A drone-racing league runs its own fleet at its tracks and training schools. Pilots steer by the live picture from the machine and hit gates and ground every day. The league's technicians repair the machines between heats, and the league pays for every broken piece. It needs a ready-wired FPV racing quadcopter, to which it adds its own propellers, battery pack, strap and radio receiver.

It will take 1,000 a year. This is a middle-priced product, and cheap crash repairs matter as much as the purchase price. The machines fly outdoors in dry weather, over grass and dust. The motors must stop when the radio signal is lost, and a marshal must be able to cut all power by pulling one plug.

The maker is a small machining, moulding and electronics shop. Its 3D printers run rigid plastics only, and it turns no wall thinner than 0.8 mm.

| Subject | Target or limit |
|---|---|
| Diagonal between motor axes | 215 mm |
| Slot in the transport case, propellers off | 230 × 210 × 85 mm |
| Mass without battery and propellers | at most 310 g |
| Battery pack (given) | 14.8 V, 1,300 mAh, 170 g, base 75 × 35 mm, XT60 connector |
| Propellers (given) | 127 mm diameter, 5 mm bore, hubs 5 to 8 mm thick |
| Propeller speed under load | 30,000 rpm |
| Full thrust | at least 7 times the flying weight |
| Duty | 2-minute heats, full throttle for up to 5 s at a time |
| Camera angle, set by hand at the track | 15° to 50° up |
| Changing a broken arm | at most 15 minutes, hand tools, no soldering |
| Video link | 5.8 GHz, to suit the league's receivers |

The designer's answer:

## What the thrust target asks of a motor

With 280 g of machine, a 170 g pack and about 20 g of propellers and receiver, the flying mass is 470 g. Seven times that over four rotors is 8.1 N each.

A 127 mm disc has 0.0127 m² of area. At half the ideal efficiency, 8.1 N takes 8.1^1.5 / √(2 × 1.225 × 0.0127) / 0.5 = 260 W. At 30,000 rpm (3,142 rad/s) that is 0.083 N m.

A direct-drive outrunner needs no reducer. At 2,700 rpm per volt it runs at 40,000 rpm unloaded on 14.8 V. At 30,000 rpm it generates 11.1 V, which leaves 3.7 V for the losses.

| Each rotor | Needed | Available |
|---|---|---|
| Peak torque | 0.083 N m | 0.12 N m (3.5 mN m/A × 35 A) |
| Thrust | 8.1 N | about 10.3 N, from 0.12 × 3,142 = 377 W |

The 10.3 N is the load case for the frame.

## Where the four motors stand

| Choice | Taken | Set aside | Why it loses |
|---|---|---|---|
| Motor plan | Trapezoid: 138.5 mm apart in front, 165.4 behind | Square, 152 mm | It leaves 25 mm between the rear discs, hardly room for the antenna's 26.5 mm head when a crash bends it flat. The trapezoid leaves 38 mm |
| Frame | Four loose arms of one shape | One-piece frame | Each broken corner would cost the whole frame and a strip-down of the boards |
| Sheet | Phenolic laminate | Carbon laminate | Stronger and stiffer, but dearer for a piece that is used up, and it conducts beside the speed controller |
| Motor control | One four-channel board in the middle | A controller on each arm | It would sit where the knocks land and have to move at each arm change |

Every arm has root holes 70 and 84 mm from its motor axis. The front arms take a standoff at the 70 mm hole, the rear arms at the 84 mm hole. The left arms are turned over, so the league stocks one spare for all corners.

## An arm that is meant to be replaced

The arm is 5 mm thick. At the 70 mm hole it is 12.1 mm wide, or 8.9 mm without the hole. Full thrust gives 10.3 × 70 / (8.9 × 5² / 6) = 19 MPa. Even three times that at the hole's edge, 58 MPa, is under the laminate's strength of 100 MPa or more; fatigue is to be tested. A hard crash will still break it.

Stiffness is the price. With E at 7 GPa and a mean width of 10.5 mm, the motor rises about 1.5 mm at full thrust on a rigid root. The bottom plate's bend and stress, above all at its 14 mm vent hole, must still be worked out.

The arms lie on a 2.5 mm bottom plate, with no second plate over them. One M3 screw comes from below into a standoff, the other from above into a press nut. The speed controller can then sink between the roots, its underside 1 mm below the arm tops.

## A camera that tilts between the propellers

A 19 mm micro camera sits between the front standoffs. Its rear corner swings √(9.5² + 4.5²) = 10.5 mm about the pivot. Standoffs of 25 mm give 12.5 mm, or 10.85 mm over the heads of the arm screws; 20 mm ones would foul it. The top plate is notched in front, because the lens rises above the plate's underside at 50°.

The mounts are soft, with 4.8 mm bores stretched over 5 mm standoffs. One M2 screw on each side is both pivot and friction clamp. The propeller tip passes 6.5 mm from the standoff's axis, so the rings are eased there to leave 3 mm at rest.

## The rotor, and getting it off

The stator is 23 mm across and 6 mm high. Fourteen magnets sit in a steel ring of 28.2 mm outside and 25.8 mm bore, with a 0.18 mm air gap. If the gap carries an estimated 1.14 T, the ring carries 1.14 × 1.8 × 6.2 / (1.2 × 7.7) = 1.4 T, short of saturation.

Two 4 × 9 × 4 mm bearings carry the shaft. An M2.5 end screw holds it through a washer and an O-ring, which takes up the end play. These parts pass through a 7.2 mm hole in the arm, so the screw is undone from below and a bent rotor lifts off, with the stator still mounted and wired.

The shaft stands 14 mm above the propeller seat: 8 mm of hub and 6 mm of locknut.

## Pieces, materials and processes

| Piece | Material | Process, and what it asks of the shape |
|---|---|---|
| Arms, bottom and top plates | Phenolic laminate | Routed; inside corners are rounded, and the narrowest slots are 2 mm |
| Standoffs | Aluminium 6061-T6 | Turned, tapped, anodised |
| Motor bases, rotor bells | Aluminium 6061-T6 | Turned, milled, anodised; the bell's thinnest turned wall is 0.815 mm, and its recess needs a closer limit than ±0.1 mm to keep the shop's 0.8 mm |
| Flux rings | Mild steel S235 | Turned from tube, painted |
| Shafts | Stainless steel 420 | Turned, hardened, ground |
| Camera mounts | TPU | Moulded, since the printers run no soft plastic; one shape for both sides needs one mould |
| Battery pad | Rubber CR | Die-cut from self-adhesive strip |
| Three boards | FR4 | Etched and populated |

Bought in: stators, magnets, bearings, screws, spacers, camera, antenna, connectors and capacitor.

## Boards, current and wires

The boards stand on the standard 30.5 mm pattern: speed controller, flight controller 6 mm above it, video transmitter 7 mm above that.

A 2-minute heat on 80% of the pack draws 1.3 × 0.8 × 30 = 31 A on average. The XT60 plug is rated at 60 A. Full throttle draws 4 × 35 = 140 A, and above 60 A the controller cuts back after ten seconds. A 1,000 µF capacitor steadies the supply.

Three wires run along the top of each arm in a braided sleeve that does not go round the arm. A seven-wire harness joins the two lower boards. The flight controller has holes for the receiver's wires; a seat for it isn't in the model yet. The camera lead lies in a bow, to give slack over the whole tilt.

## Building and mending

1. Build the stator halves and rotors, balance the rotors and join them.
2. Press the nuts into the bottom plate; fit arms, standoffs and motors.
3. Build up the boards, soldering motor wires and battery leads to the lowest.
4. Slide the camera and its mounts down the front standoffs.
5. Fit the top plate, antenna and battery pad.

A rear arm comes off with four screws: two at the motor, two at the root. A front arm takes eight, since the top plate and camera must come off to reach its inner screw.

## Check against the brief

| Target | Verdict |
|---|---|
| Diagonal 215 mm | Met: 215 mm |
| Case slot | Met: about 205 × 187 × 73 mm over arm tips, antenna and plug, in 230 × 210 × 85 mm |
| Mass 310 g | 280 g estimated; to be weighed |
| Pack | Voltage and plug suit; the pad carries 64 mm of the base's 75 mm length. The strap has 4 mm of height under the speed controller |
| Propellers | Bore and 5 to 8 mm hubs: met; hub and nut end 11 to 14 mm above the seat, on M5 thread from 4 to 14 mm. Room beside the blades at full thrust: to be tested |
| 30,000 rpm, 7 times weight | To be tested; 4 × 10.3 N is 8.9 times the weight |
| Duty | To be tested, above all the plug at 140 A, 2.3 times its rating. If it overheats, the current limit must come down; 7 times the weight needs 4 × 0.083 / 0.0035 = 95 A |
| Camera 15° to 50° | Drawn for −22° to 64°, but not yet shown: the 0.3 mm over the arm screws' heads, at 25°, must also cover 0.1 mm of pivot play and the soft mounts' sag and tolerance, or the heads be lower |
| Arm change | No soldering; the time is to be tested |
| 5.8 GHz video | To be tested |
| Stop and isolation | One plug isolates the machine; stopping on lost signal is to be tested |
| Price and repair cost | To be worked out for 1,000 a year |

Weak spots still open:

- The arms flex, and the flight controller is clamped without grommets. Its vibration filtering must be proved.
- At full thrust the bent arm leans the propeller inward by about 1.5 × 1.5 / 70 × 20 = 0.6 mm, which leaves 2.4 mm beside the camera mounts, less the bottom plate's share.
- The speed controller loses about 7 W at 60 A and bears that only in the propellers' wash, not on the bench. It needs a proven thermal cut-out.
- The top plate's front ears lie 1.7 mm outside the propeller circles in plan. Blade tips up to 6.5 mm above the seat clear them by 3 mm; the league must say whether its blades stand higher.
- Changing a whole motor means lifting the upper boards and soldering three wires. The league must be asked whether it wants plugs there.
- There is no fuse, and only the bearing shields keep dust out. A battery lead must get a fuse unless the league agrees to none, and a dust run must show whether motors and boards need covers.

design.py (build123d, millimetres) builds the pieces and their assembly, and ends with product, the parts list, where each made piece names the folder of its shop programs. Its other words: bodies: what moves as one, the first standing still; joins: how the copies of a body hold; joints: a tree, each at 0 in the pose drawn; holds_by: the pair that keeps a setting, or hand, or load; flexible: thin and springy; cables: drawn only; order: each copy with the way it comes from, and how far; show: about six seconds of the product at work; in_place: wound, tied or threaded where it sits; yearly: how many are made in a year; spec: the ratings, loads, sizes and flows of such a product; drives: what moves each axis; balances: it walks, flies, swims or balances; tolerances: datums, sizes and fits that matter, by piece. Part 1 of 2:

FILE: design.py
from math import cos, radians, sin, tan

from build123d import *


# Fasteners
M2, M2_5, M3, M5 = 2, 2.5, 3, 5
M3_HOLE = 3.2
SINK_D = 6  # DIN 7991 M3 head
PRESS_NUT_D, NUT_POCKET_D, NUT_POCKET_DEPTH = 4.2, 6.6, 1  # shank of an M3 press nut, and the pocket that sinks it

# Levels of the frame
BOTTOM_T, ARM_T, TOP_T = 2.5, 5, 2
STANDOFF_D, STANDOFF_L, STANDOFF_CHAMFER = 5, 25, 0.3
STANDOFF_THREAD = 8
PAD_T = 3  # the battery pad stands 1.35 above the button heads
BOTTOM_Z = PAD_T
ARM_Z = BOTTOM_Z + BOTTOM_T
DECK_Z = ARM_Z + ARM_T
TOP_Z = DECK_Z + STANDOFF_L

# Plan of the frame; the front standoffs use the arm's outer hole, the rear ones its inner hole
FRONT_POST, REAR_POST = (15.25, -35), (12.25, 27)
FRONT_ANGLE, REAR_ANGLE = -39.5, 33
OUTER_HOLE, INNER_HOLE = 70, 84  # from the motor axis

# Arm, about the motor axis with +x outward; corners are (x, y, radius)
ARM_OUTLINE = [
    (-84.2, -6.5, 0.5), (-16.5, -4.5, 9), (-8.6, -11.8, 4), (-1, -7.5, 12), (7, -5.8, 5), (12, -8.7, 2), (19.5, -7, 1.5),
    (18.3, -0.2, 2), (11, 4.4, 2), (8.6, 12, 3.4), (-3, 5.6, 15), (-16.5, 4.5, 30), (-86, 6.5, 2), (-90.4, 1, 1),
]
TIP_HOLE_AT, TIP_HOLE_D = (14.4, -3.8), 5
RELIEF_D = 7.2  # room for the shaft's end screw and its washer

# Bottom and top plates, right half from the nose to the tail
BOTTOM_OUTLINE = [
    (0, -42.6, 15), (9.8, -38.6, 2), (15.5, -43.6, 4), (23.5, -36.5, 5), (19.2, -27, 6), (20.8, -17, 10), (19.6, -6, 20),
    (19.6, 20.5, 26), (31.5, 32.5, 2), (26, 41.5, 3), (11, 32.5, 8), (0, 32.5, 0),
]
BOTTOM_VENT_D = 14
PAD_OUTLINE = [  # seat of a 75 x 35 pack, notched round the screw heads
    (0, -34, 0), (11, -34, 2), (11, -30.5, 1), (17.5, -30.5, 2), (17.5, -19.5, 2), (11, -19.5, 3), (11, -11, 3), (17.5, -11, 2),
    (17.5, 11, 2), (11, 11, 3), (11, 20, 2), (8, 23, 2), (8, 30, 2), (0, 30, 0),
]
PAD_SLOT_W = 7.5  # round the front press nuts
TOP_OUTLINE = [
    (0, -25, 0), (6, -25, 9.5), (10.5, -32, 4), (10.5, -39.75, 4.7), (20, -39.75, 4.7), (20, -28.3, 3.5), (11, -19.5, 3),
    (11, 13, 20), (16.75, 21, 3), (16.75, 31.5, 4.4), (9.2, 31.5, 4.2), (7, 26.3, 1.2), (0, 26.3, 0),
]
TAIL_Y = TOP_OUTLINE[-1][1]
CHEVRONS, CHEVRON_PITCH, CHEVRON_Y = 4, 5.5, -0.6
CHEVRON_SPAN, CHEVRON_RISE, CHEVRON_W = 5.7, 5.2, 2
TIE_X, TIE_SLOT_W, TIE_SLOT_Y = 4.65, 3.1, (11.5, 23.5)

# Motor, 2306; heights from the top of the arm
FOOT_R, FOOT_ANGLE = 16 / 2, 45  # 16 x 16 motor pattern: four M3 on a 16 mm circle, so one motor suits every corner
FOOT_W, FOOT_H, FOOT_FILLET = 5.4, 3, 1.8
BASE_HUB_D, SHOULDER_D, TUBE_D, BASE_H = 13, 12.2, 11, 11.2
BEARING_BORE, BEARING_D, BEARING_W = 4, 9, 4  # 684
INNER_RING_D, OUTER_RING_BORE = 5.6, 5.8
LOWER_BEARING_Z, UPPER_BEARING_Z, LAND_D = 1.5, BASE_H - BEARING_W, 8
LEAD_IN, GLUE_GAP = 0.3, 0.02
SHAFT_PRESS, RING_PRESS = 0.025, 0.03  # on the diameter
BEARING_SEAT_D = BEARING_D - 0.01  # N7
STATOR_D, STATOR_H, STATOR_Z, TEETH = 23, 6, 5.1, 12
YOKE_D, TOOTH_W, SHOE_T, SHOE_ANGLE = 13.6, 2, 0.7, 24
COIL_R, COIL_LAYERS, COIL_PITCH, COIL_OVERHANG = 7, 4, 0.85, 1.3
MAGNETS, MAGNET_T, MAGNET_H, MAGNET_ANGLE = 14, 1.2, 6.2, 17
COMB_Z, POCKET_ANGLE = BASE_H - 3, MAGNET_ANGLE + 0.4  # the bell's spigot ends in fingers that space the magnets
BELL_D, RING_Z, SEAM_Z, RING_CHAMFER = 28.2, 4.6, 12.3, 0.2
RING_BORE = 25.8  # the ring's wall carries the flux from magnet to magnet
RIM_Z, CROWN_R, CROWN_Z, SEAT_R, SEAT_Z = 12.9, 12.4, 14.5, 5.7, 16
HUB_R, HUB_Z, RECESS_R, RECESS_Z = 5, 12.6, 12.1, 13.1
SPOKE_PAIRS, SPOKE_W, SLOT_W = 5, 0.9, 2.2
WINDOW_R, WINDOW_FILLET, WINDOW_Z, WINDOW_BEVEL = (6.7, 12), 0.9, 12.8, 1.2  # the outer walls are bevelled at 45 degrees
FANG_R, FANG_W = 10, 2.4
NOTCH_R, NOTCH_W, NOTCH_DEPTH = 4, 0.8, 0.4
HUB_BORE = 6.5
FLANGE_D, NOSE_D, NOSE_H = 8.5, 5.4, 0.4  # under the hub
JOURNAL_PLAY = 0.01
SHIM_BORE, SHIM_D, SHIM_T = 4.1, 5.5, 0.3  # under the lower bearing's inner ring
O_RING_CORD, O_RING_ROOM = 1, 0.75  # squeezed 11 to 30%: it preloads the bearings, and the end screw bears on the shaft alone
SHAFT_Z = LOWER_BEARING_Z - SHIM_T - O_RING_ROOM
THREAD_Z, SHAFT_TOP = SEAT_Z + 4, SEAT_Z + 14  # the nut clamps and locks on propeller hubs of 5 to 8
SHAFT_BORE_D, SHAFT_BORE_DEPTH, END_THREAD = 2.5, 9, 5.5
WASHER_D, WASHER_BORE, WASHER_T = 6, 2.7, 0.5  # ISO 7089 M2.5
NUT_Z, NUT_H, NUT_AF, NUT_FLANGE_D, NUT_HEX_H, NUT_CROWN_D, INSERT_D = 25, 6, 8, 10.4, 4.4, 7.6, 6.2
INSERT_BORE, INSERT_LEAD = 4.3, 0.45  # the nuts are run on by hand until the nylon meets the shaft's tip
BELL_ANGLES = (54, 15, 28, 46)

# Camera and its mounts
CAMERA_W, CAMERA_BACK, CAMERA_FRONT, CAMERA_NOSE, CAMERA_NOSE_W = 19, 4.5, 2, 6, 12.6  # micro camera, 19 between the mounts
BEZEL_D, BEZEL_DEPTH = 8.4, 0.2
LENS_D, LENS_BARREL_D, LENS_Y, LENS_L, LENS_FLUTES, GLASS_D = 12, 8, 9, 4, 24, 5.4
CAMERA_Y, CAMERA_Z, CAMERA_TILT = -25.8, DECK_Z + STANDOFF_L / 2, 40
CAMERA_USED, CAMERA_RANGE = (15, 50), (-22, 64)  # degrees up: as flown; from the flight controller to the top plate
CAMERA_THREAD, LENS_THREAD = 4.5, 4  # M2 in the sides, M8 x 0.5 lens mount
MOUNT_RING_D, MOUNT_RING_H, MOUNT_WEB_T, MOUNT_BOSS_R, MOUNT_HOLE_D = 8.6, 4.5, 2, 4.2, 2.2
PROP_D, PROP_ROOM, MOUNT_BLEND = 127, 3, 2  # the rings are eased where a 5 inch propeller passes
MOUNT_GRIP, MOUNT_SQUEEZE = 0.2, 0.2  # the soft rings stretch over the standoff, and the pivot screw squeezes the web
PIVOT_WASHER_BORE, PIVOT_WASHER_D, PIVOT_WASHER_T = 2.2, 5, 0.3  # ISO 7089 M2

# Board stack
STACK = 30.5  # standard flight-controller pattern
SPACER_AF, LOWER_SPACER_H, UPPER_SPACER_H = 5, 6, 7
FOOT_SPACER_H, STUD_L, SPACER_THREAD = 4, 5, 4.5
ESC_T, FC_T, VTX_T = 2, 1.6, 1
ESC_Z = ARM_Z + FOOT_SPACER_H
FC_Z = ESC_Z + ESC_T + LOWER_SPACER_H
VTX_Z = FC_Z + FC_T + UPPER_SPACER_H
ESC_OUTLINE = [(-20.5, 0, 0), (-20.5, -11.5, 1), (-18.5, -13, 1), (-18.5, -18.5, 3), (18.5, -18.5, 3), (19.5, -11.5, 2), (24, -8, 2), (29, -8, 1.5), (29, 0, 0)]
FC_W, FC_CORNER = 37, 3
VTX_OUTLINE = [(0, -13, 0), (9, -13, 1), (15, -20, 2.8), (20, -15, 2.8), (13.2, -8.5, 1), (13.2, 0, 0)]
VTX_EYELET, VTX_EYELET_D = (11, 9), 2  # four plated holes
BATTERY_PAD, BATTERY_HOLE_D = (25.4, 4), 3.2  # plus at +y, minus at -y
CAPACITOR_PAD, CAPACITOR_HOLE_D = (28, 2.5), 0.9
MOTOR_PAD_X, MOTOR_PAD_Y = (2, 6, 10), 16.6
SOCKET_DEPTH, SOCKET_H, PLUG_OUT, PLUG_IN, PLUG_H, PIN_PITCH = 4.25, 2.9, 2, 3, 1.9, 1  # JST SH
ESC_SOCKET, FC_SOCKET = (-19.5, -6.4), (-18, -5.5)  # middle of the mouth
THROTTLE_PINS, VIDEO_PINS = 7, 4
CAMERA_SOCKET, VIDEO_SOCKET, VTX_SOCKET = (-5, 18), (5, 18), (5, 12.5)
USB_SOCKET, USB_W, USB_DEPTH, USB_H = (-19, 6), 7.5, 5, 2.5  # micro USB B
WIRE_HOLES_AT, WIRE_HOLE_GRID, WIRE_HOLE_PITCH, WIRE_HOLE_D = (15.4, 4.25), (2, 6), 2.3, 0.9  # for receiver, buzzer and lights
COAX_SOCKET = (10.3, -2.5)  # U.FL
CAMERA_PLUG_UP, CAMERA_PLUG_SUNK = 5.5, 1.5  # the lead bends clear of the flight controller at full tilt
CAMERA_BOW = [(0, -12.5, 90), (3.5, -7, 35), (7, -1.5, 90), (1, 5, 170), (CAMERA_SOCKET[0], 11.5, 90)]  # slack of the lead for the whole tilt: (x, y, heading)
PLUG_GRIP = 0.03

# Battery plug and capacitor
XT60_L, XT60_W, XT60_NOSE, XT60_H, COVER_H, XT60_PITCH, XT60_PIN_D = 15.6, 8.1, 2.8, 13.5, 8.8, 7.2, 3.5  # XT60
XT60_COLLAR_H, XT60_WAVE_R, XT60_WAVE_H, XT60_KEY = 1.8, 3, 1, 0.7
GRIP_RIBS, GRIP_PITCH = 4, 1.5
XT60_AT, XT60_LEAN = (31.5, -3.4, 51.6), (-16, -27, -20)
LEAD_D, LEAD_SLANT, SOLDER_D, SOLDER_H = 4.4, (0.1, 0.3), 6.2, 3
CAPACITOR_D, CAPACITOR_L, CAPACITOR_WIRE, CAN_SLEEVE_T = 12.5, 20, 0.7, 0.3
CAPACITOR_AT, CAPACITOR_LEAN = (36.6, -3, 5), (-5, 14, 0)

# Antenna, along +y from the tail of the top plate
SMA_D, SMA_L, SMA_NUT_AF, SMA_NUT_Y = 6.35, 9, 8, (4, 11)  # SMA, 1/4-36
SMA_PLATE_W, SMA_PLATE_L, SMA_PLATE_T, SMA_DROP = 14, 7, 1.2, 2.6
STALK_D, STALK_STRAIGHT, STALK_BEND_R, STALK_BEND, STALK_RISE, ANTENNA_ROLL = 3.7, 31, 11, 62, 8.2, 12
NECK_D, NECK_H, HEAD_SEAM, HEAD_H, HEAD_AF, HEAD_D = 8, 3, 8.6, 22.3, 24, 26.4
TIE_W, TIE_T, TIE_Y = 2.5, 0.9, 21.4

# Motor wires; distances from the motor axis
WIRE_D, SIGNAL_D, COAX_D = 1.7, 0.8, 1.1
SLEEVE_W, SLEEVE_H, SLEEVE_WALL, BRAID_L, WEAVE_PITCH = 9.4, 3.6, 0.5, 24, 4.8
WRAP_L, WRAP_END_W, WRAP_END_H, BENT_WRAP_L, WRAP_SWERVE = 16, 7.6, 3.2, 13.5, 5.4
WRAP_BORE_W = 5.8
FRONT_BRAID, REAR_BRAID, REAR_RISE = 27.5, 32, 1.8

UP = (Align.CENTER, Align.CENTER, Align.MIN)
DOWN = (Align.CENTER, Align.CENTER, Align.MAX)


def polar(r, angle, origin=(0, 0)):
    return origin[0] + r * cos(radians(angle)), origin[1] + r * sin(radians(angle))


def both_sides(*points):
    return [(side * x, y) for x, y in points for side in (-1, 1)]


def mirrored_x(half):
    """Completes an outline that starts and ends on x = 0."""
    return [c for c in half if c[0] or c[2]] + [(-x, y, r) for x, y, r in reversed(half) if x]


def mirrored_y(half):
    """Completes an outline that starts and ends on y = 0."""
    return [c for c in half if c[1]] + [(x, -y, r) for x, y, r in reversed(half) if y]


def outline(corners, plane=Plane.XY):
    """A face from corners (x, y, radius)."""
    with BuildSketch(plane) as sketch:
        with BuildLine():
            Polyline([c[:2] for c in corners], close=True)
        make_face()
        for x, y, *radius in corners:
            if any(radius):
                fillet(sketch.vertices().sort_by_distance((x, y, 0))[0], radius[0])
    return sketch.sketch


def half_section(corners):
    """The section of a round piece from corners (r, z) or (r, z, radius)."""
    return outline(corners, Plane.XZ)


FRONT_MOTOR = polar(OUTER_HOLE, FRONT_ANGLE, FRONT_POST)
REAR_MOTOR = polar(INNER_HOLE, REAR_ANGLE, REAR_POST)
POSTS = both_sides(FRONT_POST, REAR_POST)
ARM_SCREWS = both_sides(polar(-INNER_HOLE, FRONT_ANGLE, FRONT_MOTOR), polar(-OUTER_HOLE, REAR_ANGLE, REAR_MOTOR))
STACK_HOLES = both_sides((STACK / 2, -STACK / 2), (STACK / 2, STACK / 2))
FEET = [polar(FOOT_R, FOOT_ANGLE + 90 * k) for k in range(4)]
MOTOR_SCREWS = FEET[::2]
VTX_EYELETS = both_sides(VTX_EYELET, (VTX_EYELET[0], -VTX_EYELET[1]))


# Frame


def make_arm():
    """One shape for all four; the left arms are turned over."""
    with BuildPart() as arm:
        extrude(outline(ARM_OUTLINE), ARM_T, dir=(0, 0, 1))
        with Locations((-OUTER_HOLE, 0), (-INNER_HOLE, 0), *MOTOR_SCREWS):
            Hole(M3_HOLE / 2)
        with Locations(TIP_HOLE_AT):
            Hole(TIP_HOLE_D / 2)
        Hole(RELIEF_D / 2)
    return arm.part


def make_bottom_plate():
    """Underside up, as it is routed."""
    with BuildPart() as plate:
        extrude(outline(mirrored_x(BOTTOM_OUTLINE)), BOTTOM_T, dir=(0, 0, 1))
        with Locations(*POSTS, *STACK_HOLES):
            Hole(M3_HOLE / 2)
        with Locations(*[(x, y, BOTTOM_T) for x, y in ARM_SCREWS]):
            CounterBoreHole(PRESS_NUT_D / 2, NUT_POCKET_D / 2, NUT_POCKET_DEPTH)
        Hole(BOTTOM_VENT_D / 2)
    return plate.part


def make_battery_pad():
    """Self-adhesive rubber under the bottom plate. The pack's strap passes over the plate, between the foot spacers."""
    x, y = ARM_SCREWS[1]
    with BuildPart() as pad:
        extrude(outline(mirrored_x(PAD_OUTLINE)), PAD_T, dir=(0, 0, 1))
        with BuildSketch(), Locations((0, y)):
            SlotCenterToCenter(2 * x, PAD_SLOT_W)
        extrude(amount=PAD_T, mode=Mode.SUBTRACT)
        Hole(BOTTOM_VENT_D / 2)
    return pad.part


def make_top_plate():
    with BuildPart() as plate:
        extrude(outline(mirrored_x(TOP_OUTLINE)), TOP_T, dir=(0, 0, 1))
        with BuildSketch():
            for k in range(CHEVRONS):
                y = CHEVRON_Y - k * CHEVRON_PITCH
                for side in (-1, 1):
                    SlotCenterPoint((side * CHEVRON_SPAN / 2, y + CHEVRON_RISE / 2), (0, y), CHEVRON_W)
            for side in (-1, 1):
                with Locations((side * TIE_X, sum(TIE_SLOT_Y) / 2)):
                    RectangleRounded(TIE_SLOT_W, TIE_SLOT_Y[1] - TIE_SLOT_Y[0], 1.2)
        extrude(amount=TOP_T, mode=Mode.SUBTRACT)
        with Locations(*[(x, y, TOP_T) for x, y in POSTS]):
            CounterSinkHole(M3_HOLE / 2, SINK_D / 2, counter_sink_angle=90)
    return plate.part


def make_standoff():
    with BuildPart() as standoff:
        Cylinder(STANDOFF_D / 2, STANDOFF_L, align=UP)
        chamfer(standoff.edges().filter_by(GeomType.CIRCLE), STANDOFF_CHAMFER)
        Hole((M3 - 0.5) / 2)  # drilled through at the tap's core size
        Cylinder(M3 / 2, STANDOFF_THREAD, align=UP, mode=Mode.SUBTRACT)
        with Locations((0, 0, STANDOFF_L)):
            Cylinder(M3 / 2, STANDOFF_THREAD, align=DOWN, mode=Mode.SUBTRACT)
    return standoff.part


def make_camera_mount():
    """Two rings round the standoff and a web to the camera; turned over for the left side."""
    half, inner, pivot, ring_r = STANDOFF_L / 2, CAMERA_W / 2 - FRONT_POST[0], CAMERA_Y - FRONT_POST[1], MOUNT_RING_D / 2
    neck = half - MOUNT_RING_H
    web = mirrored_y([(4, 0, 0), (4, 3, 2), (0, neck, 0), (0, half, 0), (ring_r, half, 0), (pivot + MOUNT_BOSS_R, 2.5, 4), (pivot + MOUNT_BOSS_R, 0, 0)])
    with BuildPart() as mount:
        with BuildSketch(Plane.XY.offset(neck), Plane.XY.offset(-half)) as rings:
            with Locations(Rot(0, 0, 90)):
                Circle(ring_r)
            with Locations(polar(OUTER_HOLE, FRONT_ANGLE)):
                Circle((PROP_D + MOUNT_GRIP) / 2 + PROP_ROOM, mode=Mode.SUBTRACT)
            fillet(rings.vertices().sort_by(Axis.Y)[:2], MOUNT_BLEND)
            Polygon((inner, -2.2), (*polar(ring_r, 225),), (0, 0), (0, ring_r), (inner, ring_r), align=None)
        extrude(amount=MOUNT_RING_H)
        extrude(outline(web, Plane.YZ.offset(inner)), MOUNT_WEB_T, dir=(1, 0, 0))
        Hole((STANDOFF_D - MOUNT_GRIP) / 2)
        with Locations(Plane.YZ.offset(inner)), Locations((pivot, 0)):
            Hole(MOUNT_HOLE_D / 2)
    return mount.part


# Motor


def make_motor_base():
    """Four feet and the tube that carries stator and bearings."""
    tube_r, seat_r, land_r = TUBE_D / 2 - GLUE_GAP, BEARING_SEAT_D / 2, LAND_D / 2
    lower_top = LOWER_BEARING_Z + BEARING_W
    with BuildPart() as base:
        with BuildSketch() as feet:
            Circle(BASE_HUB_D / 2)
            for angle in (FOOT_ANGLE, -FOOT_ANGLE):
                SlotCenterToCenter(2 * FOOT_R, FOOT_W, rotation=angle)
            fillet(feet.vertices().filter_by(lambda v: Vector(v).length < BASE_HUB_D / 2 + 0.01 and abs(v.X * v.Y) > 1), FOOT_FILLET)
        extrude(amount=FOOT_H)
        revolve(half_section([(0, 0), (SHOULDER_D / 2, 0), (SHOULDER_D / 2, STATOR_Z), (tube_r, STATOR_Z), (tube_r, BASE_H - LEAD_IN),
                              (tube_r - LEAD_IN, BASE_H), (0, BASE_H)]), Axis.Z)
        revolve(half_section([(0, 0), (seat_r + LEAD_IN, 0), (seat_r, LEAD_IN), (seat_r, lower_top), (land_r, lower_top), (land_r, UPPER_BEARING_Z),
                              (seat_r, UPPER_BEARING_Z), (seat_r, BASE_H - LEAD_IN), (seat_r + LEAD_IN, BASE_H), (0, BASE_H)]), Axis.Z, mode=Mode.SUBTRACT)
        with Locations(*FEET):
            Hole(M3 / 2)
    return base.part


def bell_windows(bevel=0):
    """In plan: a slot inside each pair of spokes, and between the pairs a window with a fang on its rim. bevel: the height up the outer wall."""
    near, far = WINDOW_R[0], WINDOW_R[1] + bevel
    fang_end = BELL_D / 2 - 0.5
    with BuildSketch() as windows:
        Circle(far)
        Circle(near, mode=Mode.SUBTRACT)
        with PolarLocations(far / 2, SPOKE_PAIRS):
            Rectangle(far + 1, SLOT_W + 2 * SPOKE_W, mode=Mode.SUBTRACT)
        with PolarLocations(0, SPOKE_PAIRS, start_angle=180 / SPOKE_PAIRS):
            Polygon((FANG_R, -0.2), (fang_end, -FANG_W / 2), (fang_end, FANG_W / 2), (FANG_R, 0.2), align=None, mode=Mode.SUBTRACT)
        fillet(windows.vertices().filter_by(lambda v: abs(Vector(v).length - FANG_R) > 0.1), WINDOW_FILLET)
        with PolarLocations((near + far) / 2, SPOKE_PAIRS):
            SlotOverall(far - near, SLOT_W)
    return windows.sketch


def make_bell():
    spigot_r, bore_r = (RING_BORE + RING_PRESS) / 2, HUB_BORE / 2
    with BuildPart() as bell:
        revolve(half_section([
            (bore_r, HUB_Z + LEAD_IN), (bore_r + LEAD_IN, HUB_Z), (HUB_R, HUB_Z), (HUB_R, RECESS_Z), (RECESS_R, RECESS_Z),
            (RECESS_R, COMB_Z), (spigot_r - LEAD_IN, COMB_Z), (spigot_r, COMB_Z + LEAD_IN), (spigot_r, SEAM_Z), (BELL_D / 2, SEAM_Z), (BELL_D / 2, RIM_Z),
            (CROWN_R, CROWN_Z), (WINDOW_R[0] - 0.5, SEAT_Z - 0.5), (SEAT_R, SEAT_Z), (bore_r, SEAT_Z)]), Axis.Z)
        with BuildSketch(Plane.XY.offset(COMB_Z)), PolarLocations(0, MAGNETS):  # a pocket for each magnet
            Polygon(*[polar(r, side * POCKET_ANGLE / 2) for r, side in ((RECESS_R - 1, -1), (BELL_D / 2, -1), (BELL_D / 2, 1), (RECESS_R - 1, 1))], align=None)
        extrude(amount=BASE_H - COMB_Z, mode=Mode.SUBTRACT)
        low, high = [Pos(0, 0, WINDOW_Z + bevel) * bell_windows(bevel) for bevel in (0, WINDOW_BEVEL)]
        for window in low.faces():
            loft([window, high.faces().sort_by_distance(window.center())[0]], ruled=True, mode=Mode.SUBTRACT)
        extrude(high, SEAT_Z - WINDOW_Z, dir=(0, 0, 1), mode=Mode.SUBTRACT)
        for k in range(SPOKE_PAIRS):  # vee notches that grip the propeller's hub
            angle = (k + 0.5) * 360 / SPOKE_PAIRS
            start = (*polar(NOTCH_R, angle), SEAT_Z)
            with BuildSketch(Plane(start, x_dir=(*polar(1, angle + 90), 0), z_dir=(*polar(1, angle), 0))):
                Polygon((-NOTCH_W / 2, 0), (0, -NOTCH_DEPTH), (NOTCH_W / 2, 0), align=None)
            extrude(amount=WINDOW_R[0] - NOTCH_R, mode=Mode.SUBTRACT)
    return bell.part


def make_flux_ring():
    with BuildPart() as ring:
        with Locations((0, 0, RING_Z)):
            Cylinder(BELL_D / 2, SEAM_Z - RING_Z, align=UP)
        chamfer(ring.edges().filter_by(GeomType.CIRCLE), RING_CHAMFER)
        Hole(RING_BORE / 2)
    return ring.part


def make_shaft():
    """Pressed into the bell from below, so that the propeller nut draws its flange against the hub."""
    journal_r, seat_r, flange_z = (BEARING_BORE - JOURNAL_PLAY) / 2, (HUB_BORE + SHAFT_PRESS) / 2, BASE_H + NOSE_H
    with BuildPart() as shaft:
        revolve(half_section([
            (0, SHAFT_Z), (journal_r - 0.2, SHAFT_Z), (journal_r, SHAFT_Z + 0.2), (journal_r, BASE_H), (NOSE_D / 2, BASE_H), (NOSE_D / 2, flange_z),
            (FLANGE_D / 2, flange_z), (FLANGE_D / 2, HUB_Z), (seat_r, HUB_Z), (seat_r, SEAT_Z - LEAD_IN), (seat_r - LEAD_IN, SEAT_Z),
            (M5 / 2, SEAT_Z), (M5 / 2, SHAFT_TOP - 0.5), (M5 / 2 - 0.5, SHAFT_TOP), (0, SHAFT_TOP)]), Axis.Z)
        with Locations((0, 0, SHAFT_TOP)):
            Cylinder(SHAFT_BORE_D / 2, SHAFT_BORE_DEPTH, align=DOWN, mode=Mode.SUBTRACT)
        with Locations((0, 0, SHAFT_Z)):  # for the end screw
            Cylinder(M2_5 / 2, END_THREAD, align=UP, mode=Mode.SUBTRACT)
            Cylinder((M2_5 - 0.45) / 2, END_THREAD + 1.5, align=UP, mode=Mode.SUBTRACT)
    return shaft.part


def make_stator_core():
    with BuildPart() as core:
        with BuildSketch(Plane.XY.offset(STATOR_Z)):
            Circle(STATOR_D / 2)
            Circle(STATOR_D / 2 - SHOE_T, mode=Mode.SUBTRACT)
            with PolarLocations(STATOR_D / 2, TEETH, start_angle=180 / TEETH):
                Rectangle(3 * SHOE_T, STATOR_D / 2 * radians(360 / TEETH - SHOE_ANGLE), mode=Mode.SUBTRACT)
            with PolarLocations((STATOR_D - SHOE_T) / 4, TEETH):
                Rectangle((STATOR_D - SHOE_T) / 2, TOOTH_W)
            Circle(YOKE_D / 2)
            Circle(TUBE_D / 2, mode=Mode.SUBTRACT)
        extrude(amount=STATOR_H)
    return core.part


def make_winding():
    """Twelve coils, and the ring of links under them."""
    middle, height = STATOR_Z + STATOR_H / 2, STATOR_H + 2 * COIL_OVERHANG
    with BuildPart() as coil:
        for k in range(COIL_LAYERS):
            r = COIL_R + k * COIL_PITCH
            with BuildPart() as turn:
                with BuildSketch(Plane.YZ.offset(r)), Locations((0, middle)):
                    SlotOverall(height - 0.2 * (COIL_LAYERS - 1 - k), 2 * r * tan(radians(180 / TEETH)) - 0.2, rotation=90)
                extrude(amount=COIL_PITCH)
                chamfer(turn.edges().group_by(Axis.X)[0] + turn.edges().group_by(Axis.X)[-1], 0.28)
        with Locations((COIL_R, 0, middle)):
            Box(STATOR_D, TOOTH_W, STATOR_H, mode=Mode.SUBTRACT)
    with BuildPart() as winding:
        with PolarLocations(0, TEETH):
            add(coil.part)
        with BuildSketch(Plane.XY.offset(STATOR_Z - COIL_OVERHANG + 0.65)):
            Circle(COIL_R + 0.5)
            Circle(COIL_R - 0.4, mode=Mode.SUBTRACT)
        extrude(amount=0.5)
    return winding.part


def make_magnet():
    outer = RING_BORE / 2 - GLUE_GAP
    with BuildPart() as magnet:
        revolve(half_section([(outer - MAGNET_T, BASE_H - MAGNET_H), (outer, BASE_H - MAGNET_H), (outer, BASE_H), (outer - MAGNET_T, BASE_H)]), Axis.Z, MAGNET_ANGLE)
    return magnet.part


def make_ring(bore, outside, height):
    """Bearing rings, shims and washers."""
    with BuildPart() as ring:
        Cylinder(outside / 2, height, align=UP)
        Hole(bore / 2)
    return ring.part


def make_o_ring():
    with BuildPart() as ring:
        Torus((BEARING_BORE + O_RING_CORD) / 2, O_RING_CORD / 2)
    return ring.part


def make_nut_insert():
    with BuildPart() as insert:
        Cylinder(INSERT_D / 2, NUT_H - NUT_HEX_H - 0.3, align=UP)
        Hole(INSERT_BORE / 2)
        chamfer(insert.edges().filter_by(GeomType.CIRCLE).group_by(Axis.Z)[0].sort_by(SortBy.RADIUS)[0], INSERT_LEAD)
    return insert.part


def make_prop_nut():
    corner = NUT_AF / 2 / cos(radians(30))
    with BuildPart() as nut:
        with BuildSketch():
            RegularPolygon(corner, 6)
        extrude(amount=NUT_H)
        revolve(half_section([(0, 0), (corner, 0), (corner, NUT_HEX_H - 0.5), (NUT_CROWN_D / 2, NUT_HEX_H), (NUT_CROWN_D / 2, NUT_H, 0.6), (0, NUT_H)]), Axis.Z, mode=Mode.INTERSECT)
        revolve(half_section([(0, 0), (NUT_FLANGE_D / 2, 0), (NUT_FLANGE_D / 2, 0.7), (NUT_AF / 2 - 0.1, 1.4), (0, 1.4)]), Axis.Z)
        Hole(M5 / 2)
        with Locations((0, 0, NUT_HEX_H)):
            Cylinder(INSERT_D / 2, NUT_H, align=UP, mode=Mode.SUBTRACT)
    return nut.part


# Screws and stack hardware


def make_screw(d, length, head, socket_af, socket_depth):
    """head: the corners (r, z) of its section from the shank outward."""
    top = head[-1][1]
    with BuildPart() as screw:
        revolve(half_section([(0, -length), (0.38 * d, -length), (d / 2, 0.12 * d - length), *head, (0, top)]), Axis.Z)
        with BuildSketch(Plane.XY.offset(top)):
            RegularPolygon(socket_af / 2, 6, major_radius=False)
        extrude(amount=-socket_depth, mode=Mode.SUBTRACT)
    return screw.part


def make_cap_screw(d, length, head_d, socket_af):
    """ISO 4762"""
    return make_screw(d, length, [(d / 2, 0), (head_d / 2, 0), (head_d / 2, d, d / 10)], socket_af, d / 2)


def make_button_screw(d, length, head_d, head_h, socket_af):
    """ISO 7380"""
    return make_screw(d, length, [(d / 2, 0), (head_d / 2, 0), (head_d / 2, 0.3), (0.33 * head_d, head_h, 0.9), (0.2 * head_d, head_h)], socket_af, 0.6 * head_h)


def make_countersunk_screw(length):
    """DIN 7991 M3"""
    return make_screw(M3, length, [(M3 / 2, (M3 - SINK_D) / 2), (SINK_D / 2, 0)], 2, 1.2)


def make_press_nut():
    with BuildPart() as nut:
        Cylinder(6.3 / 2, 1.5, align=UP)
        Cylinder(PRESS_NUT_D / 2, 0.9, align=DOWN)
        Hole(M3 / 2)
    return nut.part


def make_spacer(height, stud=0):
    """Hexagon spacer, with a stud or tapped through."""
    with BuildPart() as spacer:
        with BuildSketch():
            RegularPolygon(SPACER_AF / 2, 6, major_radius=False, rotation=30)
        extrude(amount=height)
        if stud:
            Cylinder(M3 / 2, height + stud, align=UP)
        Cylinder(M3 / 2, SPACER_THREAD if stud else height, align=UP, mode=Mode.SUBTRACT)
    return spacer.part


# Boards and what plugs into them


def make_speed_controller():
    with BuildPart() as board:
        extrude(outline(mirrored_y(ESC_OUTLINE)), ESC_T, dir=(0, 0, 1))
        with Locations(*STACK_HOLES):
            Hole(M3_HOLE / 2)
        for (x, y), d in ((BATTERY_PAD, BATTERY_HOLE_D), (CAPACITOR_PAD, CAPACITOR_HOLE_D)):
            with Locations((x, y), (x, -y)):
                Hole(d / 2)
    return board.part


def make_flight_controller():
    with BuildPart() as board:
        with BuildSketch():
            RectangleRounded(FC_W, FC_W, FC_CORNER)
        extrude(amount=FC_T)
        with Locations(*STACK_HOLES):
            Hole(M3_HOLE / 2)
        with Locations(WIRE_HOLES_AT), GridLocations(WIRE_HOLE_PITCH, WIRE_HOLE_PITCH, *WIRE_HOLE_GRID):
            Hole(WIRE_HOLE_D / 2)
    return board.part


def make_video_transmitter():
    front = VTX_OUTLINE[:-1]
    with BuildPart() as board:
        extrude(outline(mirrored_x(front + [(x, -y, r) for x, y, r in reversed(front)])), VTX_T, dir=(0, 0, 1))
        with Locations(*STACK_HOLES):
            Hole(M3_HOLE / 2)
        with Locations(*VTX_EYELETS):
            Hole(VTX_EYELET_D / 2)
    return board.part


def make_socket(pins):
    """JST SH side-entry socket; its mouth faces -y at the origin."""
    with BuildPart() as socket:
        Box((pins + 2) * PIN_PITCH, SOCKET_DEPTH, SOCKET_H, align=(Align.CENTER, Align.MIN, Align.MIN))
        with Locations((0, 0, SOCKET_H / 2)):
            Box((pins + 1) * PIN_PITCH, 2 * PLUG_IN, PLUG_H, mode=Mode.SUBTRACT)
    return socket.part


def make_plug(pins):
    """JST SH plug."""
    with BuildPart() as plug:
        with Locations((0, 0, SOCKET_H / 2)):
            Box((pins + 1) * PIN_PITCH + PLUG_GRIP, PLUG_IN, PLUG_H, align=(Align.CENTER, Align.MIN, Align.CENTER))
            Box((pins + 2) * PIN_PITCH, PLUG_OUT, SOCKET_H - 0.3, align=(Align.CENTER, Align.MAX, Align.CENTER))
    return plug.part


def make_usb_socket():
    with BuildPart() as socket:
        for wall, depth, mode in ((0, USB_DEPTH, Mode.ADD), (0.3, USB_DEPTH - 1, Mode.SUBTRACT)):
            w, top = USB_W / 2 - wall, USB_H - wall
            extrude(outline(mirrored_x([(0, wall, 0), (w - 0.9, wall, 0), (w, 1.1, 0), (w, top, 0.4), (0, top, 0)]), Plane.XZ), depth, dir=(0, 1, 0), mode=mode)
        with Locations((0, USB_DEPTH / 2 + 0.3, 1.6)):
            Box(5, USB_DEPTH - 1, 0.6)
    return socket.part


def make_coax_socket():
    with BuildPart() as socket:
        Box(2.6, 2.6, 0.35, align=UP)
        Cylinder(1, 1.25, align=UP)
    return socket.part


def make_coax_plug():
    with BuildPart() as plug:
        with Locations((0, 0, 0.35)):
            Cylinder(1.4, 2, align=UP)
            with Locations((0, 2, 0.5)):
                Box(1.6, 3, 1.5, align=UP)
            Cylinder(1 - PLUG_GRIP / 2, 0.9, align=UP, mode=Mode.SUBTRACT)
    return plug.part


# Camera, looking along -y from its pivot


def make_camera():
    with BuildPart() as camera:
        with BuildSketch(Plane.XZ.offset(-CAMERA_BACK)):
            RectangleRounded(CAMERA_W, CAMERA_W, 1.5)
        extrude(amount=CAMERA_BACK + CAMERA_FRONT)
        for y, width, corner in ((CAMERA_FRONT, CAMERA_W - 1.4, 1.2), (CAMERA_NOSE, CAMERA_NOSE_W, 4.5)):
            with BuildSketch(Plane.XZ.offset(y)):
                RectangleRounded(width, width, corner)
        loft()
        with Locations(Plane.XZ.offset(CAMERA_NOSE)):
            Hole(LENS_BARREL_D / 2, LENS_THREAD + 1)
        for side in (-1, 1):
            with Locations(Plane((side * CAMERA_W / 2, 0, 0), z_dir=(side, 0, 0))):
                Hole(M2 / 2, CAMERA_THREAD)
        with Locations((0, CAMERA_BACK, CAMERA_PLUG_UP)):  # socket of the video lead
            Box(7 * PIN_PITCH, 2 * CAMERA_PLUG_SUNK, SOCKET_H, mode=Mode.SUBTRACT)
            Box(5 * PIN_PITCH, 2 * (CAMERA_PLUG_SUNK + PLUG_IN), PLUG_H, mode=Mode.SUBTRACT)
    return camera.part


def make_lens():
    front = LENS_Y + LENS_L
    with BuildPart() as lens:
        revolve(outline([(0, LENS_THREAD - CAMERA_NOSE), (LENS_BARREL_D / 2, LENS_THREAD - CAMERA_NOSE), (LENS_BARREL_D / 2, -LENS_Y), (LENS_D / 2, -LENS_Y), (LENS_D / 2, 0.7 - front),
                         (LENS_D / 2 - 0.7, -front), (BEZEL_D / 2, -front), (BEZEL_D / 2, BEZEL_DEPTH - front), (GLASS_D / 2 + 0.5, BEZEL_DEPTH - front),
                         (GLASS_D / 2, 0.6 - front), (0, 0.6 - front)]), Axis.Y)
        with BuildSketch(Plane.XZ.offset(LENS_Y)), PolarLocations(LENS_D / 2, LENS_FLUTES):
            Circle(0.4)
        extrude(amount=LENS_L / 2, mode=Mode.SUBTRACT)
    return lens.part


def make_lens_glass():
    seat = 0.6 - LENS_Y - LENS_L
    with BuildPart() as glass:
        revolve(outline([(0, seat), (GLASS_D / 2 - 0.4, seat), (0.9, seat - 0.55, 3), (0, seat - 0.55)]), Axis.Y)
    return glass.part


# Battery plug, standing on the end of its cover, and capacitor


def xt60_section(grow, z):
    w, l = XT60_W / 2 + grow, XT60_L / 2 + grow
    return outline(mirrored_x([(0, -l, 0), (w - XT60_NOSE, -l, 0.8), (w, XT60_NOSE - l, 0.8), (w, l, 0.5), (0, l, 0)]), Plane.XY.offset(z))


XT60_PINS = [(0, -XT60_PITCH / 2), (0, XT60_PITCH / 2)]


def xt60_seam():
    """All that lies below the seam between cover and plug, which rises in a wave over each contact."""
    with BuildSketch(Plane.YZ) as below:
        Rectangle(2 * XT60_L, COVER_H, align=(Align.CENTER, Align.MIN))
        with Locations(*[(y, COVER_H + XT60_WAVE_H - XT60_WAVE_R) for _, y in XT60_PINS]):
            Circle(XT60_WAVE_R)
    return below.sketch


def make_battery_plug():
    with BuildPart() as plug:
        extrude(xt60_section(0, COVER_H), XT60_H, dir=(0, 0, 1))
        extrude(xt60_section(0.3, COVER_H), XT60_COLLAR_H, dir=(0, 0, 1))
        extrude(xt60_seam(), XT60_W, both=True, mode=Mode.SUBTRACT)
        extrude(xt60_section(-0.7, COVER_H + XT60_H / 2), XT60_H, dir=(0, 0, 1), mode=Mode.SUBTRACT)
        with Locations((0, 0, COVER_H + XT60_H)), GridLocations(XT60_W - 3 * XT60_KEY, 1, 2, 1):  # guide ribs in the mouth
            Box(XT60_KEY, XT60_KEY, XT60_H / 2, align=DOWN)
        with Locations(*XT60_PINS):
            Hole(XT60_PIN_D / 2)
    return plug.part


def make_plug_cover():
    with BuildPart() as cover:
        extrude(xt60_section(0, 0), COVER_H + XT60_COLLAR_H, dir=(0, 0, 1))
        extrude(xt60_seam(), XT60_W, both=True, mode=Mode.INTERSECT)
        chamfer(cover.edges().group_by(Axis.Z)[0], 0.3)
        with Locations(*XT60_PINS):
            Hole(LEAD_D / 2 + 0.1)
        with Locations(*[(0, 1.5, (k + 1) * GRIP_PITCH) for k in range(GRIP_RIBS)]), GridLocations(XT60_W, 1, 2, 1):
            Box(0.7, 8, GRIP_PITCH / 2, mode=Mode.SUBTRACT)  # finger grip
    return cover.part


def make_plug_pin():
    top = COVER_H + XT60_H - 1
    with BuildPart() as pin:
        revolve(half_section([(0, COVER_H - 4), (XT60_PIN_D / 2, COVER_H - 4), (XT60_PIN_D / 2, top, 0.7), (0.8, top), (0.8, top - 6), (0, top - 6)]), Axis.Z)
        with Locations((0, 0, top)):
            Box(XT60_W, 0.4, 5, align=DOWN, mode=Mode.SUBTRACT)
            Box(0.4, XT60_W, 5, align=DOWN, mode=Mode.SUBTRACT)
    return pin.part


def make_lead_end():
    """The tinned end of a 12 AWG lead in its hole, with the fillet of solder round it."""
    core = BATTERY_HOLE_D / 2 - 0.05
    with BuildPart() as end:
        revolve(half_section([(0, -ESC_T), (core, -ESC_T), (core, 0), (SOLDER_D / 2 - 0.8, 0), (SOLDER_D / 2, SOLDER_H / 2, 1), (LEAD_D / 2 - 0.3, SOLDER_H), (0, SOLDER_H)]), Axis.Z)
    return end.part


CAPACITOR_PLACE = Location(CAPACITOR_AT, CAPACITOR_LEAN)


def can_section(r, top):
    """With the groove that is rolled in over the bung."""
    return half_section([(0, 0), (r, 0, 0.7), (r, 1.8), (r - 0.5, 2.6, 0.6), (r, 3.4), (r, top, 0.7), (0, top)])


def make_capacitor():
    top = CAPACITOR_L - CAN_SLEEVE_T
    with BuildPart() as can:
        revolve(can_section(CAPACITOR_D / 2 - CAN_SLEEVE_T, top), Axis.Z)
        with Locations((0, 0, top)), PolarLocations(CAPACITOR_D / 8, 3):  # scored vent
            Box(CAPACITOR_D / 4, 0.25, 0.2, mode=Mode.SUBTRACT)
    return can.part


def make_capacitor_sleeve():
    with BuildPart() as sleeve:
        revolve(can_section(CAPACITOR_D / 2, CAPACITOR_L), Axis.Z)
        revolve(can_section(CAPACITOR_D / 2 - CAN_SLEEVE_T, CAPACITOR_L - CAN_SLEEVE_T), Axis.Z, mode=Mode.SUBTRACT)
        Hole(CAPACITOR_D / 2 - 1.6)
    return sleeve.part


def make_capacitor_lead(side):
    """From the bung, round under the can and up through the battery tab; in the can's coordinates."""
    to_can = CAPACITOR_PLACE.inverse()
    x, y = CAPACITOR_PAD[0], side * CAPACITOR_PAD[1]
    knee, tip = [(to_can * Pos(x, y, z)).position for z in (ESC_Z - 3.5, ESC_Z + ESC_T + 0.3)]
    root = Vector(0, y, 0)
    with BuildPart() as lead:
        with BuildLine() as path:
            FilletPolyline(root, root + Vector(0, 0, -1.6), (-CAPACITOR_D / 2 - 1, y + 1.5, -1.6), knee, tip, radius=1)
        with BuildSketch(Plane(root, z_dir=(0, 0, -1))):
            Circle(CAPACITOR_WIRE / 2)
        sweep()
    return lead.part


# Antenna


def make_sma_socket():
    """The socket on its small plate, which lies under the tail of the top plate."""
    with BuildPart() as socket:
        with Locations((0, 0, SMA_DROP)):
            Box(SMA_PLATE_W, SMA_PLATE_L, SMA_PLATE_T, align=(Align.CENTER, Align.MAX, Align.MAX))
            Box(4, SMA_PLATE_L - 2, SMA_DROP + 2, align=(Align.CENTER, Align.MAX, Align.MAX))
        with GridLocations(2 * TIE_X, 1, 2, 1), Locations((0, TIE_Y - TAIL_Y + 0.4)):
            Hole(TIE_SLOT_W / 2)
        with BuildSketch(Plane.XZ):
            Circle(SMA_D / 2)
        extrude(amount=-SMA_L)
    return socket.part


def make_sma_plug():
    start, end = SMA_NUT_Y
    with BuildPart() as plug:
        with BuildSketch(Plane.XZ.offset(-start)):
            RegularPolygon(SMA_NUT_AF / 2, 6, major_radius=False)
        extrude(amount=start - end)
        with BuildSketch(Plane.XZ):
            Circle(SMA_D / 2)
        extrude(amount=-SMA_L, mode=Mode.SUBTRACT)
    return plug.part


def make_antenna():
    """Semi-rigid stalk, bent upward, and the six-sided cap over the lobes."""
    with BuildPart() as head:
        with BuildSketch() as hexagon:
            RegularPolygon(HEAD_AF / 2, 6, major_radius=False, rotation=25)
            fillet(hexagon.vertices(), 4)
        extrude(amount=HEAD_H)
        revolve(half_section([(0, 0), (NECK_D / 2, 0, 0.5), (NECK_D / 2, NECK_H), (HEAD_D / 2 + 0.4, HEAD_SEAM), (HEAD_D / 2 - 0.3, HEAD_H, 8.5), (0, HEAD_H)]), Axis.Z, mode=Mode.INTERSECT)
        with BuildSketch(Plane.XY.offset(HEAD_SEAM + 0.4)):  # seam between cup and cap
            Circle(HEAD_D)
            offset(hexagon.sketch_local, -0.25, mode=Mode.SUBTRACT)
        extrude(amount=0.3, mode=Mode.SUBTRACT)
    with BuildPart() as antenna:
        with BuildLine(Plane.YZ) as path:
            straight = Line((SMA_NUT_Y[1], 0), (STALK_STRAIGHT, 0))
            bend = JernArc(straight @ 1, straight % 1, STALK_BEND_R, STALK_BEND)
            PolarLine(bend @ 1, STALK_RISE, STALK_BEND)
        with BuildSketch(Plane.XZ.offset(-SMA_NUT_Y[1])):
            Circle(STALK_D / 2)
        sweep()
        with Locations(Plane(path.line @ 1, x_dir=(1, 0, 0), z_dir=path.line % 1)):
            add(head.part)
    return antenna.part


def make_antenna_sleeve():
    start, end = SMA_NUT_Y
    nut_r, stalk_r = SMA_NUT_AF / 2 / cos(radians(30)), STALK_D / 2
    with BuildPart() as sleeve:
        revolve(outline([(nut_r, start), (nut_r + 0.3, start), (nut_r + 0.3, end + 0.3, 1), (3.4, end + 2.5, 2), (3.3, 25, 2), (2.7, 26.5, 2), (2.9, STALK_STRAIGHT),
                         (stalk_r, STALK_STRAIGHT), (stalk_r, end), (nut_r, end)]), Axis.Y)
    return sleeve.part


def make_cable_tie():
    """Round the tail of the top plate and the socket's plate; the origin is the plate's lower rear edge."""
    front, low = TIE_Y - TAIL_Y + TIE_T, -SMA_PLATE_T
    with BuildPart() as tie:
        with BuildSketch(Plane.YZ):
            with Locations((front / 2, (low + TOP_T) / 2)):
                RectangleRounded(2 * TIE_T - front, TOP_T - low + 2 * TIE_T, TIE_T + 0.3)
                Rectangle(-front, TOP_T - low, mode=Mode.SUBTRACT)
        extrude(amount=TIE_W / 2, both=True)
        with Locations((0, 1.6, TOP_T + 0.1)):
            Box(3.6, 3.2, 2.6, align=UP)
    return tie.part


# Sleeves of the motor wires, along -x


def make_braid():
    with BuildPart() as weave:
        with Locations(*[((k + 0.5) * -WEAVE_PITCH, 0) for k in range(-2, int(BRAID_L / WEAVE_PITCH) + 2)]):
            for angle in (-32, 32):
                Box(3 * SLEEVE_W, 0.7, 2 * SLEEVE_H, rotation=(0, 0, angle))
        with BuildSketch(Plane.YZ.offset(BRAID_L)):
            SlotOverall(SLEEVE_W - 0.5, SLEEVE_H - 0.5)
        extrude(amount=-3 * BRAID_L, mode=Mode.SUBTRACT)
    with BuildPart() as braid:
        with BuildSketch(Plane.YZ):
            SlotOverall(SLEEVE_W, SLEEVE_H)
            SlotOverall(SLEEVE_W - 2 * SLEEVE_WALL, SLEEVE_H - 2 * SLEEVE_WALL, mode=Mode.SUBTRACT)
        extrude(amount=-BRAID_L)
        add(weave.part, mode=Mode.SUBTRACT)
    return braid.part

def make_wrap(length, swerve):
    """Shrink sleeve from the end of the braid down onto the wires, which it grips; swerve: how far its far end turns aside."""
    outside = Vector(SLEEVE_W, SLEEVE_H), Vector(WRAP_END_W, WRAP_END_H)
    inside = Vector(SLEEVE_W - 2 * SLEEVE_WALL, SLEEVE_H - 2 * SLEEVE_WALL), Vector(WRAP_BORE_W, WIRE_D)
    with BuildPart() as wrap:
        for (start, end), mode in ((outside, Mode.ADD), (inside, Mode.SUBTRACT)):
            for t in (0, 1 / 3, 2 / 3, 1):
                size = start + (end - start) * t
                with BuildSketch(Plane.YZ.offset(-t * length)), Locations((swerve * t * t, 0)):
                    SlotOverall(size.X, size.Y)
            loft(mode=mode)
    return wrap.part


# Places. Corners go front left, front right, rear left, rear right.
CORNERS = [(side, motor, angle) for motor, angle in ((FRONT_MOTOR, FRONT_ANGLE), (REAR_MOTOR, REAR_ANGLE)) for side in (-1, 1)]
CORNER_NAMES = ["front left", "front right", "rear left", "rear right"]
OVER = Rot(180, 0, 0)
PADS = [Pos(side * x, y, DECK_Z) * Rot(0, 0, angle if side > 0 else 180 - angle) for side, (x, y), angle in CORNERS]
ARMS = [pad * (Pos(0, 0, -ARM_T) if side > 0 else OVER) for pad, (side, _, _) in zip(PADS, CORNERS)]
MOTOR_SCREW_SEATS = [pad * Pos(x, side * y, -ARM_T) * OVER for pad, (side, _, _) in zip(PADS, CORNERS) for x, y in MOTOR_SCREWS]
ROTORS = [Pos(pad.position) * Rot(0, 0, angle) for pad, angle in zip(PADS, BELL_ANGLES)]
BEARINGS = [pad * Pos(0, 0, z) for pad in PADS for z in (LOWER_BEARING_Z, UPPER_BEARING_Z)]
BRAIDS = [pad * Pos(0, 0, SLEEVE_H / 2) * Pos(-FRONT_BRAID, 0, 0) for pad in PADS[:2]]
BRAIDS += [pad * Pos(WRAP_L - REAR_BRAID, 0, SLEEVE_H / 2 - 0.2) * Rot(0, REAR_RISE, 0) * Pos(-WRAP_L, 0, 0) for pad in PADS[2:]]
CAMERA = Pos(0, CAMERA_Y, CAMERA_Z) * Rot(-CAMERA_TILT, 0, 0)
PIVOTS = [Pos(side * (CAMERA_W / 2 + MOUNT_WEB_T - MOUNT_SQUEEZE), CAMERA_Y, CAMERA_Z) * Rot(0, side * 90, 0) for side in (-1, 1)]
XT60 = Location(XT60_AT, XT60_LEAN)
SMA = Pos(0, TAIL_Y, TOP_Z - SMA_DROP)
ANTENNA = SMA * Rot(0, ANTENNA_ROLL, 0)
ESC_TOP, FC_TOP, VTX_TOP = ESC_Z + ESC_T, FC_Z + FC_T, VTX_Z + VTX_T
THROTTLE_SOCKETS = [Pos(*ESC_SOCKET, ESC_TOP) * Rot(0, 0, -90), Pos(*FC_SOCKET, FC_TOP) * Rot(0, 0, -90)]
VIDEO_SOCKETS = [Pos(*at, z) * Rot(0, 0, 180) for at, z in ((CAMERA_SOCKET, FC_TOP), (VIDEO_SOCKET, FC_TOP), (VTX_SOCKET, VTX_TOP))]
CAMERA_PLUG = CAMERA * Pos(0, CAMERA_BACK - CAMERA_PLUG_SUNK, CAMERA_PLUG_UP - SOCKET_H / 2) * Rot(0, 0, 180)
COAX = Pos(*COAX_SOCKET, VTX_TOP)
LEAD_ENDS = [Pos(BATTERY_PAD[0], side * BATTERY_PAD[1], ESC_TOP) for side in (-1, 1)]

if __name__ == "__main__":
    arm, standoff, mount = make_arm(), make_standoff(), make_camera_mount()
    base, bell, flux_ring, shaft = make_motor_base(), make_bell(), make_flux_ring(), make_shaft()
    core, winding, magnet, prop_nut = make_stator_core(), make_winding(), make_magnet(), make_prop_nut()
    inner_ring, outer_ring = make_ring(BEARING_BORE, INNER_RING_D, BEARING_W), make_ring(OUTER_RING_BORE, BEARING_D, BEARING_W)
    shim, o_ring, washer = make_ring(SHIM_BORE, SHIM_D, SHIM_T), make_o_ring(), make_ring(WASHER_BORE, WASHER_D, WASHER_T)
    nut_insert, pivot_washer = make_nut_insert(), make_ring(PIVOT_WASHER_BORE, PIVOT_WASHER_D, PIVOT_WASHER_T)
    frame_screw, camera_screw = make_button_screw(M3, 12, 5.7, 1.65, 2), make_cap_screw(M2, 6, 3.8, 1.5)
    short_screw, end_screw = make_button_screw(M3, 8, 5.7, 1.65, 2), make_button_screw(M2_5, 5, 4.7, 1.3, 1.5)
    top_screw, board_screw, press_nut = make_countersunk_screw(8), make_button_screw(M3, 4, 5.7, 1.65, 2), make_press_nut()
    foot_spacer, lower_spacer, upper_spacer = make_spacer(FOOT_SPACER_H), make_spacer(LOWER_SPACER_H, STUD_L), make_spacer(UPPER_SPACER_H)
    throttle_socket, throttle_plug = make_socket(THROTTLE_PINS), make_plug(THROTTLE_PINS)
    video_socket, video_plug = make_socket(VIDEO_PINS), make_plug(VIDEO_PINS)
    pin, lead_end, tie = make_plug_pin(), make_lead_end(), make_cable_tie()
    braid, wrap, bent_wrap = make_braid(), make_wrap(WRAP_L, 0), make_wrap(BENT_WRAP_L, WRAP_SWERVE)

    assembly = Compound(children=[
        Pos(0, 0, ARM_Z) * Rot(0, 180, 0) * make_bottom_plate(),  # Bottom plate-1
        Pos(0, 0, BOTTOM_Z - PAD_T) * make_battery_pad(),  # Battery pad-1
        *[place * arm for place in ARMS],  # Arm
        *[Pos(x, y, BOTTOM_Z + NUT_POCKET_DEPTH) * OVER * press_nut for x, y in ARM_SCREWS],  # Press nut
        *[Pos(x, y, DECK_Z) * short_screw for x, y in ARM_SCREWS],  # Arm screw
        *[Pos(x, y, DECK_Z) * standoff for x, y in POSTS],  # Standoff
        *[Pos(x, y, BOTTOM_Z) * OVER * frame_screw for x, y in POSTS],  # Frame screw
        Pos(0, 0, TOP_Z) * make_top_plate(),  # Top plate-1
        *[Pos(x, y, TOP_Z + TOP_T) * top_screw for x, y in POSTS],  # Top screw
        *[place * base for place in PADS],  # Motor base
        *[place * short_screw for place in MOTOR_SCREW_SEATS],  # Motor screw
        *[place * core for place in PADS],  # Stator core
        *[place * winding for place in PADS],  # Stator winding
        *[place * outer_ring for place in BEARINGS],  # Bearing outer ring
        *[place * inner_ring for place in BEARINGS],  # Bearing inner ring
        *[place * shaft for place in ROTORS],  # Motor shaft
        *[place * bell for place in ROTORS],  # Rotor bell
        *[place * flux_ring for place in ROTORS],  # Rotor flux ring
        *[place * Rot(0, 0, k * 360 / MAGNETS - MAGNET_ANGLE / 2) * magnet for place in ROTORS for k in range(MAGNETS)],  # Rotor magnet
        *[place * Pos(0, 0, LOWER_BEARING_Z - SHIM_T) * shim for place in ROTORS],  # Bearing shim
        *[place * Pos(0, 0, SHAFT_Z + O_RING_ROOM / 2) * o_ring for place in ROTORS],  # Preload O-ring
        *[place * Pos(0, 0, SHAFT_Z - WASHER_T) * washer for place in ROTORS],  # Shaft washer
        *[place * Pos(0, 0, SHAFT_Z - WASHER_T) * OVER * end_screw for place in ROTORS],  # End screw, thread lock
        *[place * Pos(0, 0, NUT_Z) * prop_nut for place in ROTORS],  # Prop nut
        *[place * Pos(0, 0, NUT_Z + NUT_HEX_H) * nut_insert for place in ROTORS],  # Nut insert
        *[Pos(x, y, BOTTOM_Z) * OVER * frame_screw for x, y in STACK_HOLES],  # Stack screw
        *[Pos(x, y, ARM_Z) * foot_spacer for x, y in STACK_HOLES],  # Foot spacer
        Pos(0, 0, ESC_Z) * make_speed_controller(),  # Speed controller-1
        *[Pos(x, y, ESC_TOP) * lower_spacer for x, y in STACK_HOLES],  # Lower spacer
        Pos(0, 0, FC_Z) * make_flight_controller(),  # Flight controller-1
        *[Pos(x, y, FC_TOP) * upper_spacer for x, y in STACK_HOLES],  # Upper spacer
        Pos(0, 0, VTX_Z) * make_video_transmitter(),  # Video transmitter-1
        *[Pos(x, y, VTX_TOP) * board_screw for x, y in STACK_HOLES],  # Board screw
        *[place * throttle_socket for place in THROTTLE_SOCKETS],  # Throttle socket
        *[place * throttle_plug for place in THROTTLE_SOCKETS],  # Throttle plug
        *[place * video_socket for place in VIDEO_SOCKETS],  # Video socket
        *[place * video_plug for place in (*VIDEO_SOCKETS, CAMERA_PLUG)],  # Video plug
        Pos(*USB_SOCKET, FC_TOP) * Rot(0, 0, -90) * make_usb_socket(),  # USB socket-1
        COAX * make_coax_socket(),  # Coax socket-1
        COAX * make_coax_plug(),  # Coax plug-1
        *[Pos(side * FRONT_POST[0], FRONT_POST[1], CAMERA_Z) * Rot(0, 90 - side * 90, 0) * mount for side in (-1, 1)],  # Camera mount
        CAMERA * make_camera(),  # Camera-1
        CAMERA * make_lens(),  # Camera lens-1
        CAMERA * make_lens_glass(),  # Lens glass-1
        *[place * pivot_washer for place in PIVOTS],  # Pivot washer
        *[place * Pos(0, 0, PIVOT_WASHER_T) * camera_screw for place in PIVOTS],  # Camera screw
        XT60 * make_battery_plug(),  # Battery plug-1
        XT60 * make_plug_cover(),  # Plug cover-1
        *[XT60 * Pos(x, y) * pin for x, y in XT60_PINS],  # Plug pin
        *[place * lead_end for place in LEAD_ENDS],  # Lead end
        CAPACITOR_PLACE * make_capacitor(),  # Capacitor-1
        CAPACITOR_PLACE * make_capacitor_sleeve(),  # Capacitor sleeve-1
        CAPACITOR_PLACE * make_capacitor_lead(-1),  # Capacitor minus lead-1
        CAPACITOR_PLACE * make_capacitor_lead(1),  # Capacitor plus lead-1
        SMA * make_sma_socket(),  # Antenna socket-1
        *[Pos(side * TIE_X, TAIL_Y, TOP_Z) * tie for side in (-1, 1)],  # Cable tie
        ANTENNA * make_sma_plug(),  # Antenna plug-1
        ANTENNA * make_antenna(),  # Antenna-1
        ANTENNA * make_antenna_sleeve(),  # Antenna sleeve-1
        *[place * braid for place in BRAIDS],  # Wire braid
        *[place * Rot(0, 0, 180) * wrap for place in BRAIDS],  # Shrink sleeve
        *[place * Pos(-BRAID_L, 0, 0) * wrap for place in BRAIDS[2:]],  # Shrink sleeve
        *[place * Pos(-BRAID_L, 0, 0) * Rot(flip, 0, 0) * bent_wrap for place, flip in zip(BRAIDS, (180, 0))],  # Bent shrink sleeve
    ])


def copies(name, count, first=1):
    return [f"{name}-{k}" for k in range(first, first + count)]


def of_motor(name, k, each=1):
    """The copies of a piece that belong to motor k (0 to 3)."""
    return copies(name, each, k * each + 1)


def thread(male, d, pitch, start, end):
    return {"male": male, "d": d, "pitch": pitch, "from": list(start), "to": list(end)}


def waypoint(place, at, way, body="frame"):
    """A point of a cable and its direction there, both given in the coordinates of place."""
    point = (place * Pos(*at)).position
    return [body, list(point), list(((place * Pos(*at) * Pos(*way)).position - point).normalized())]
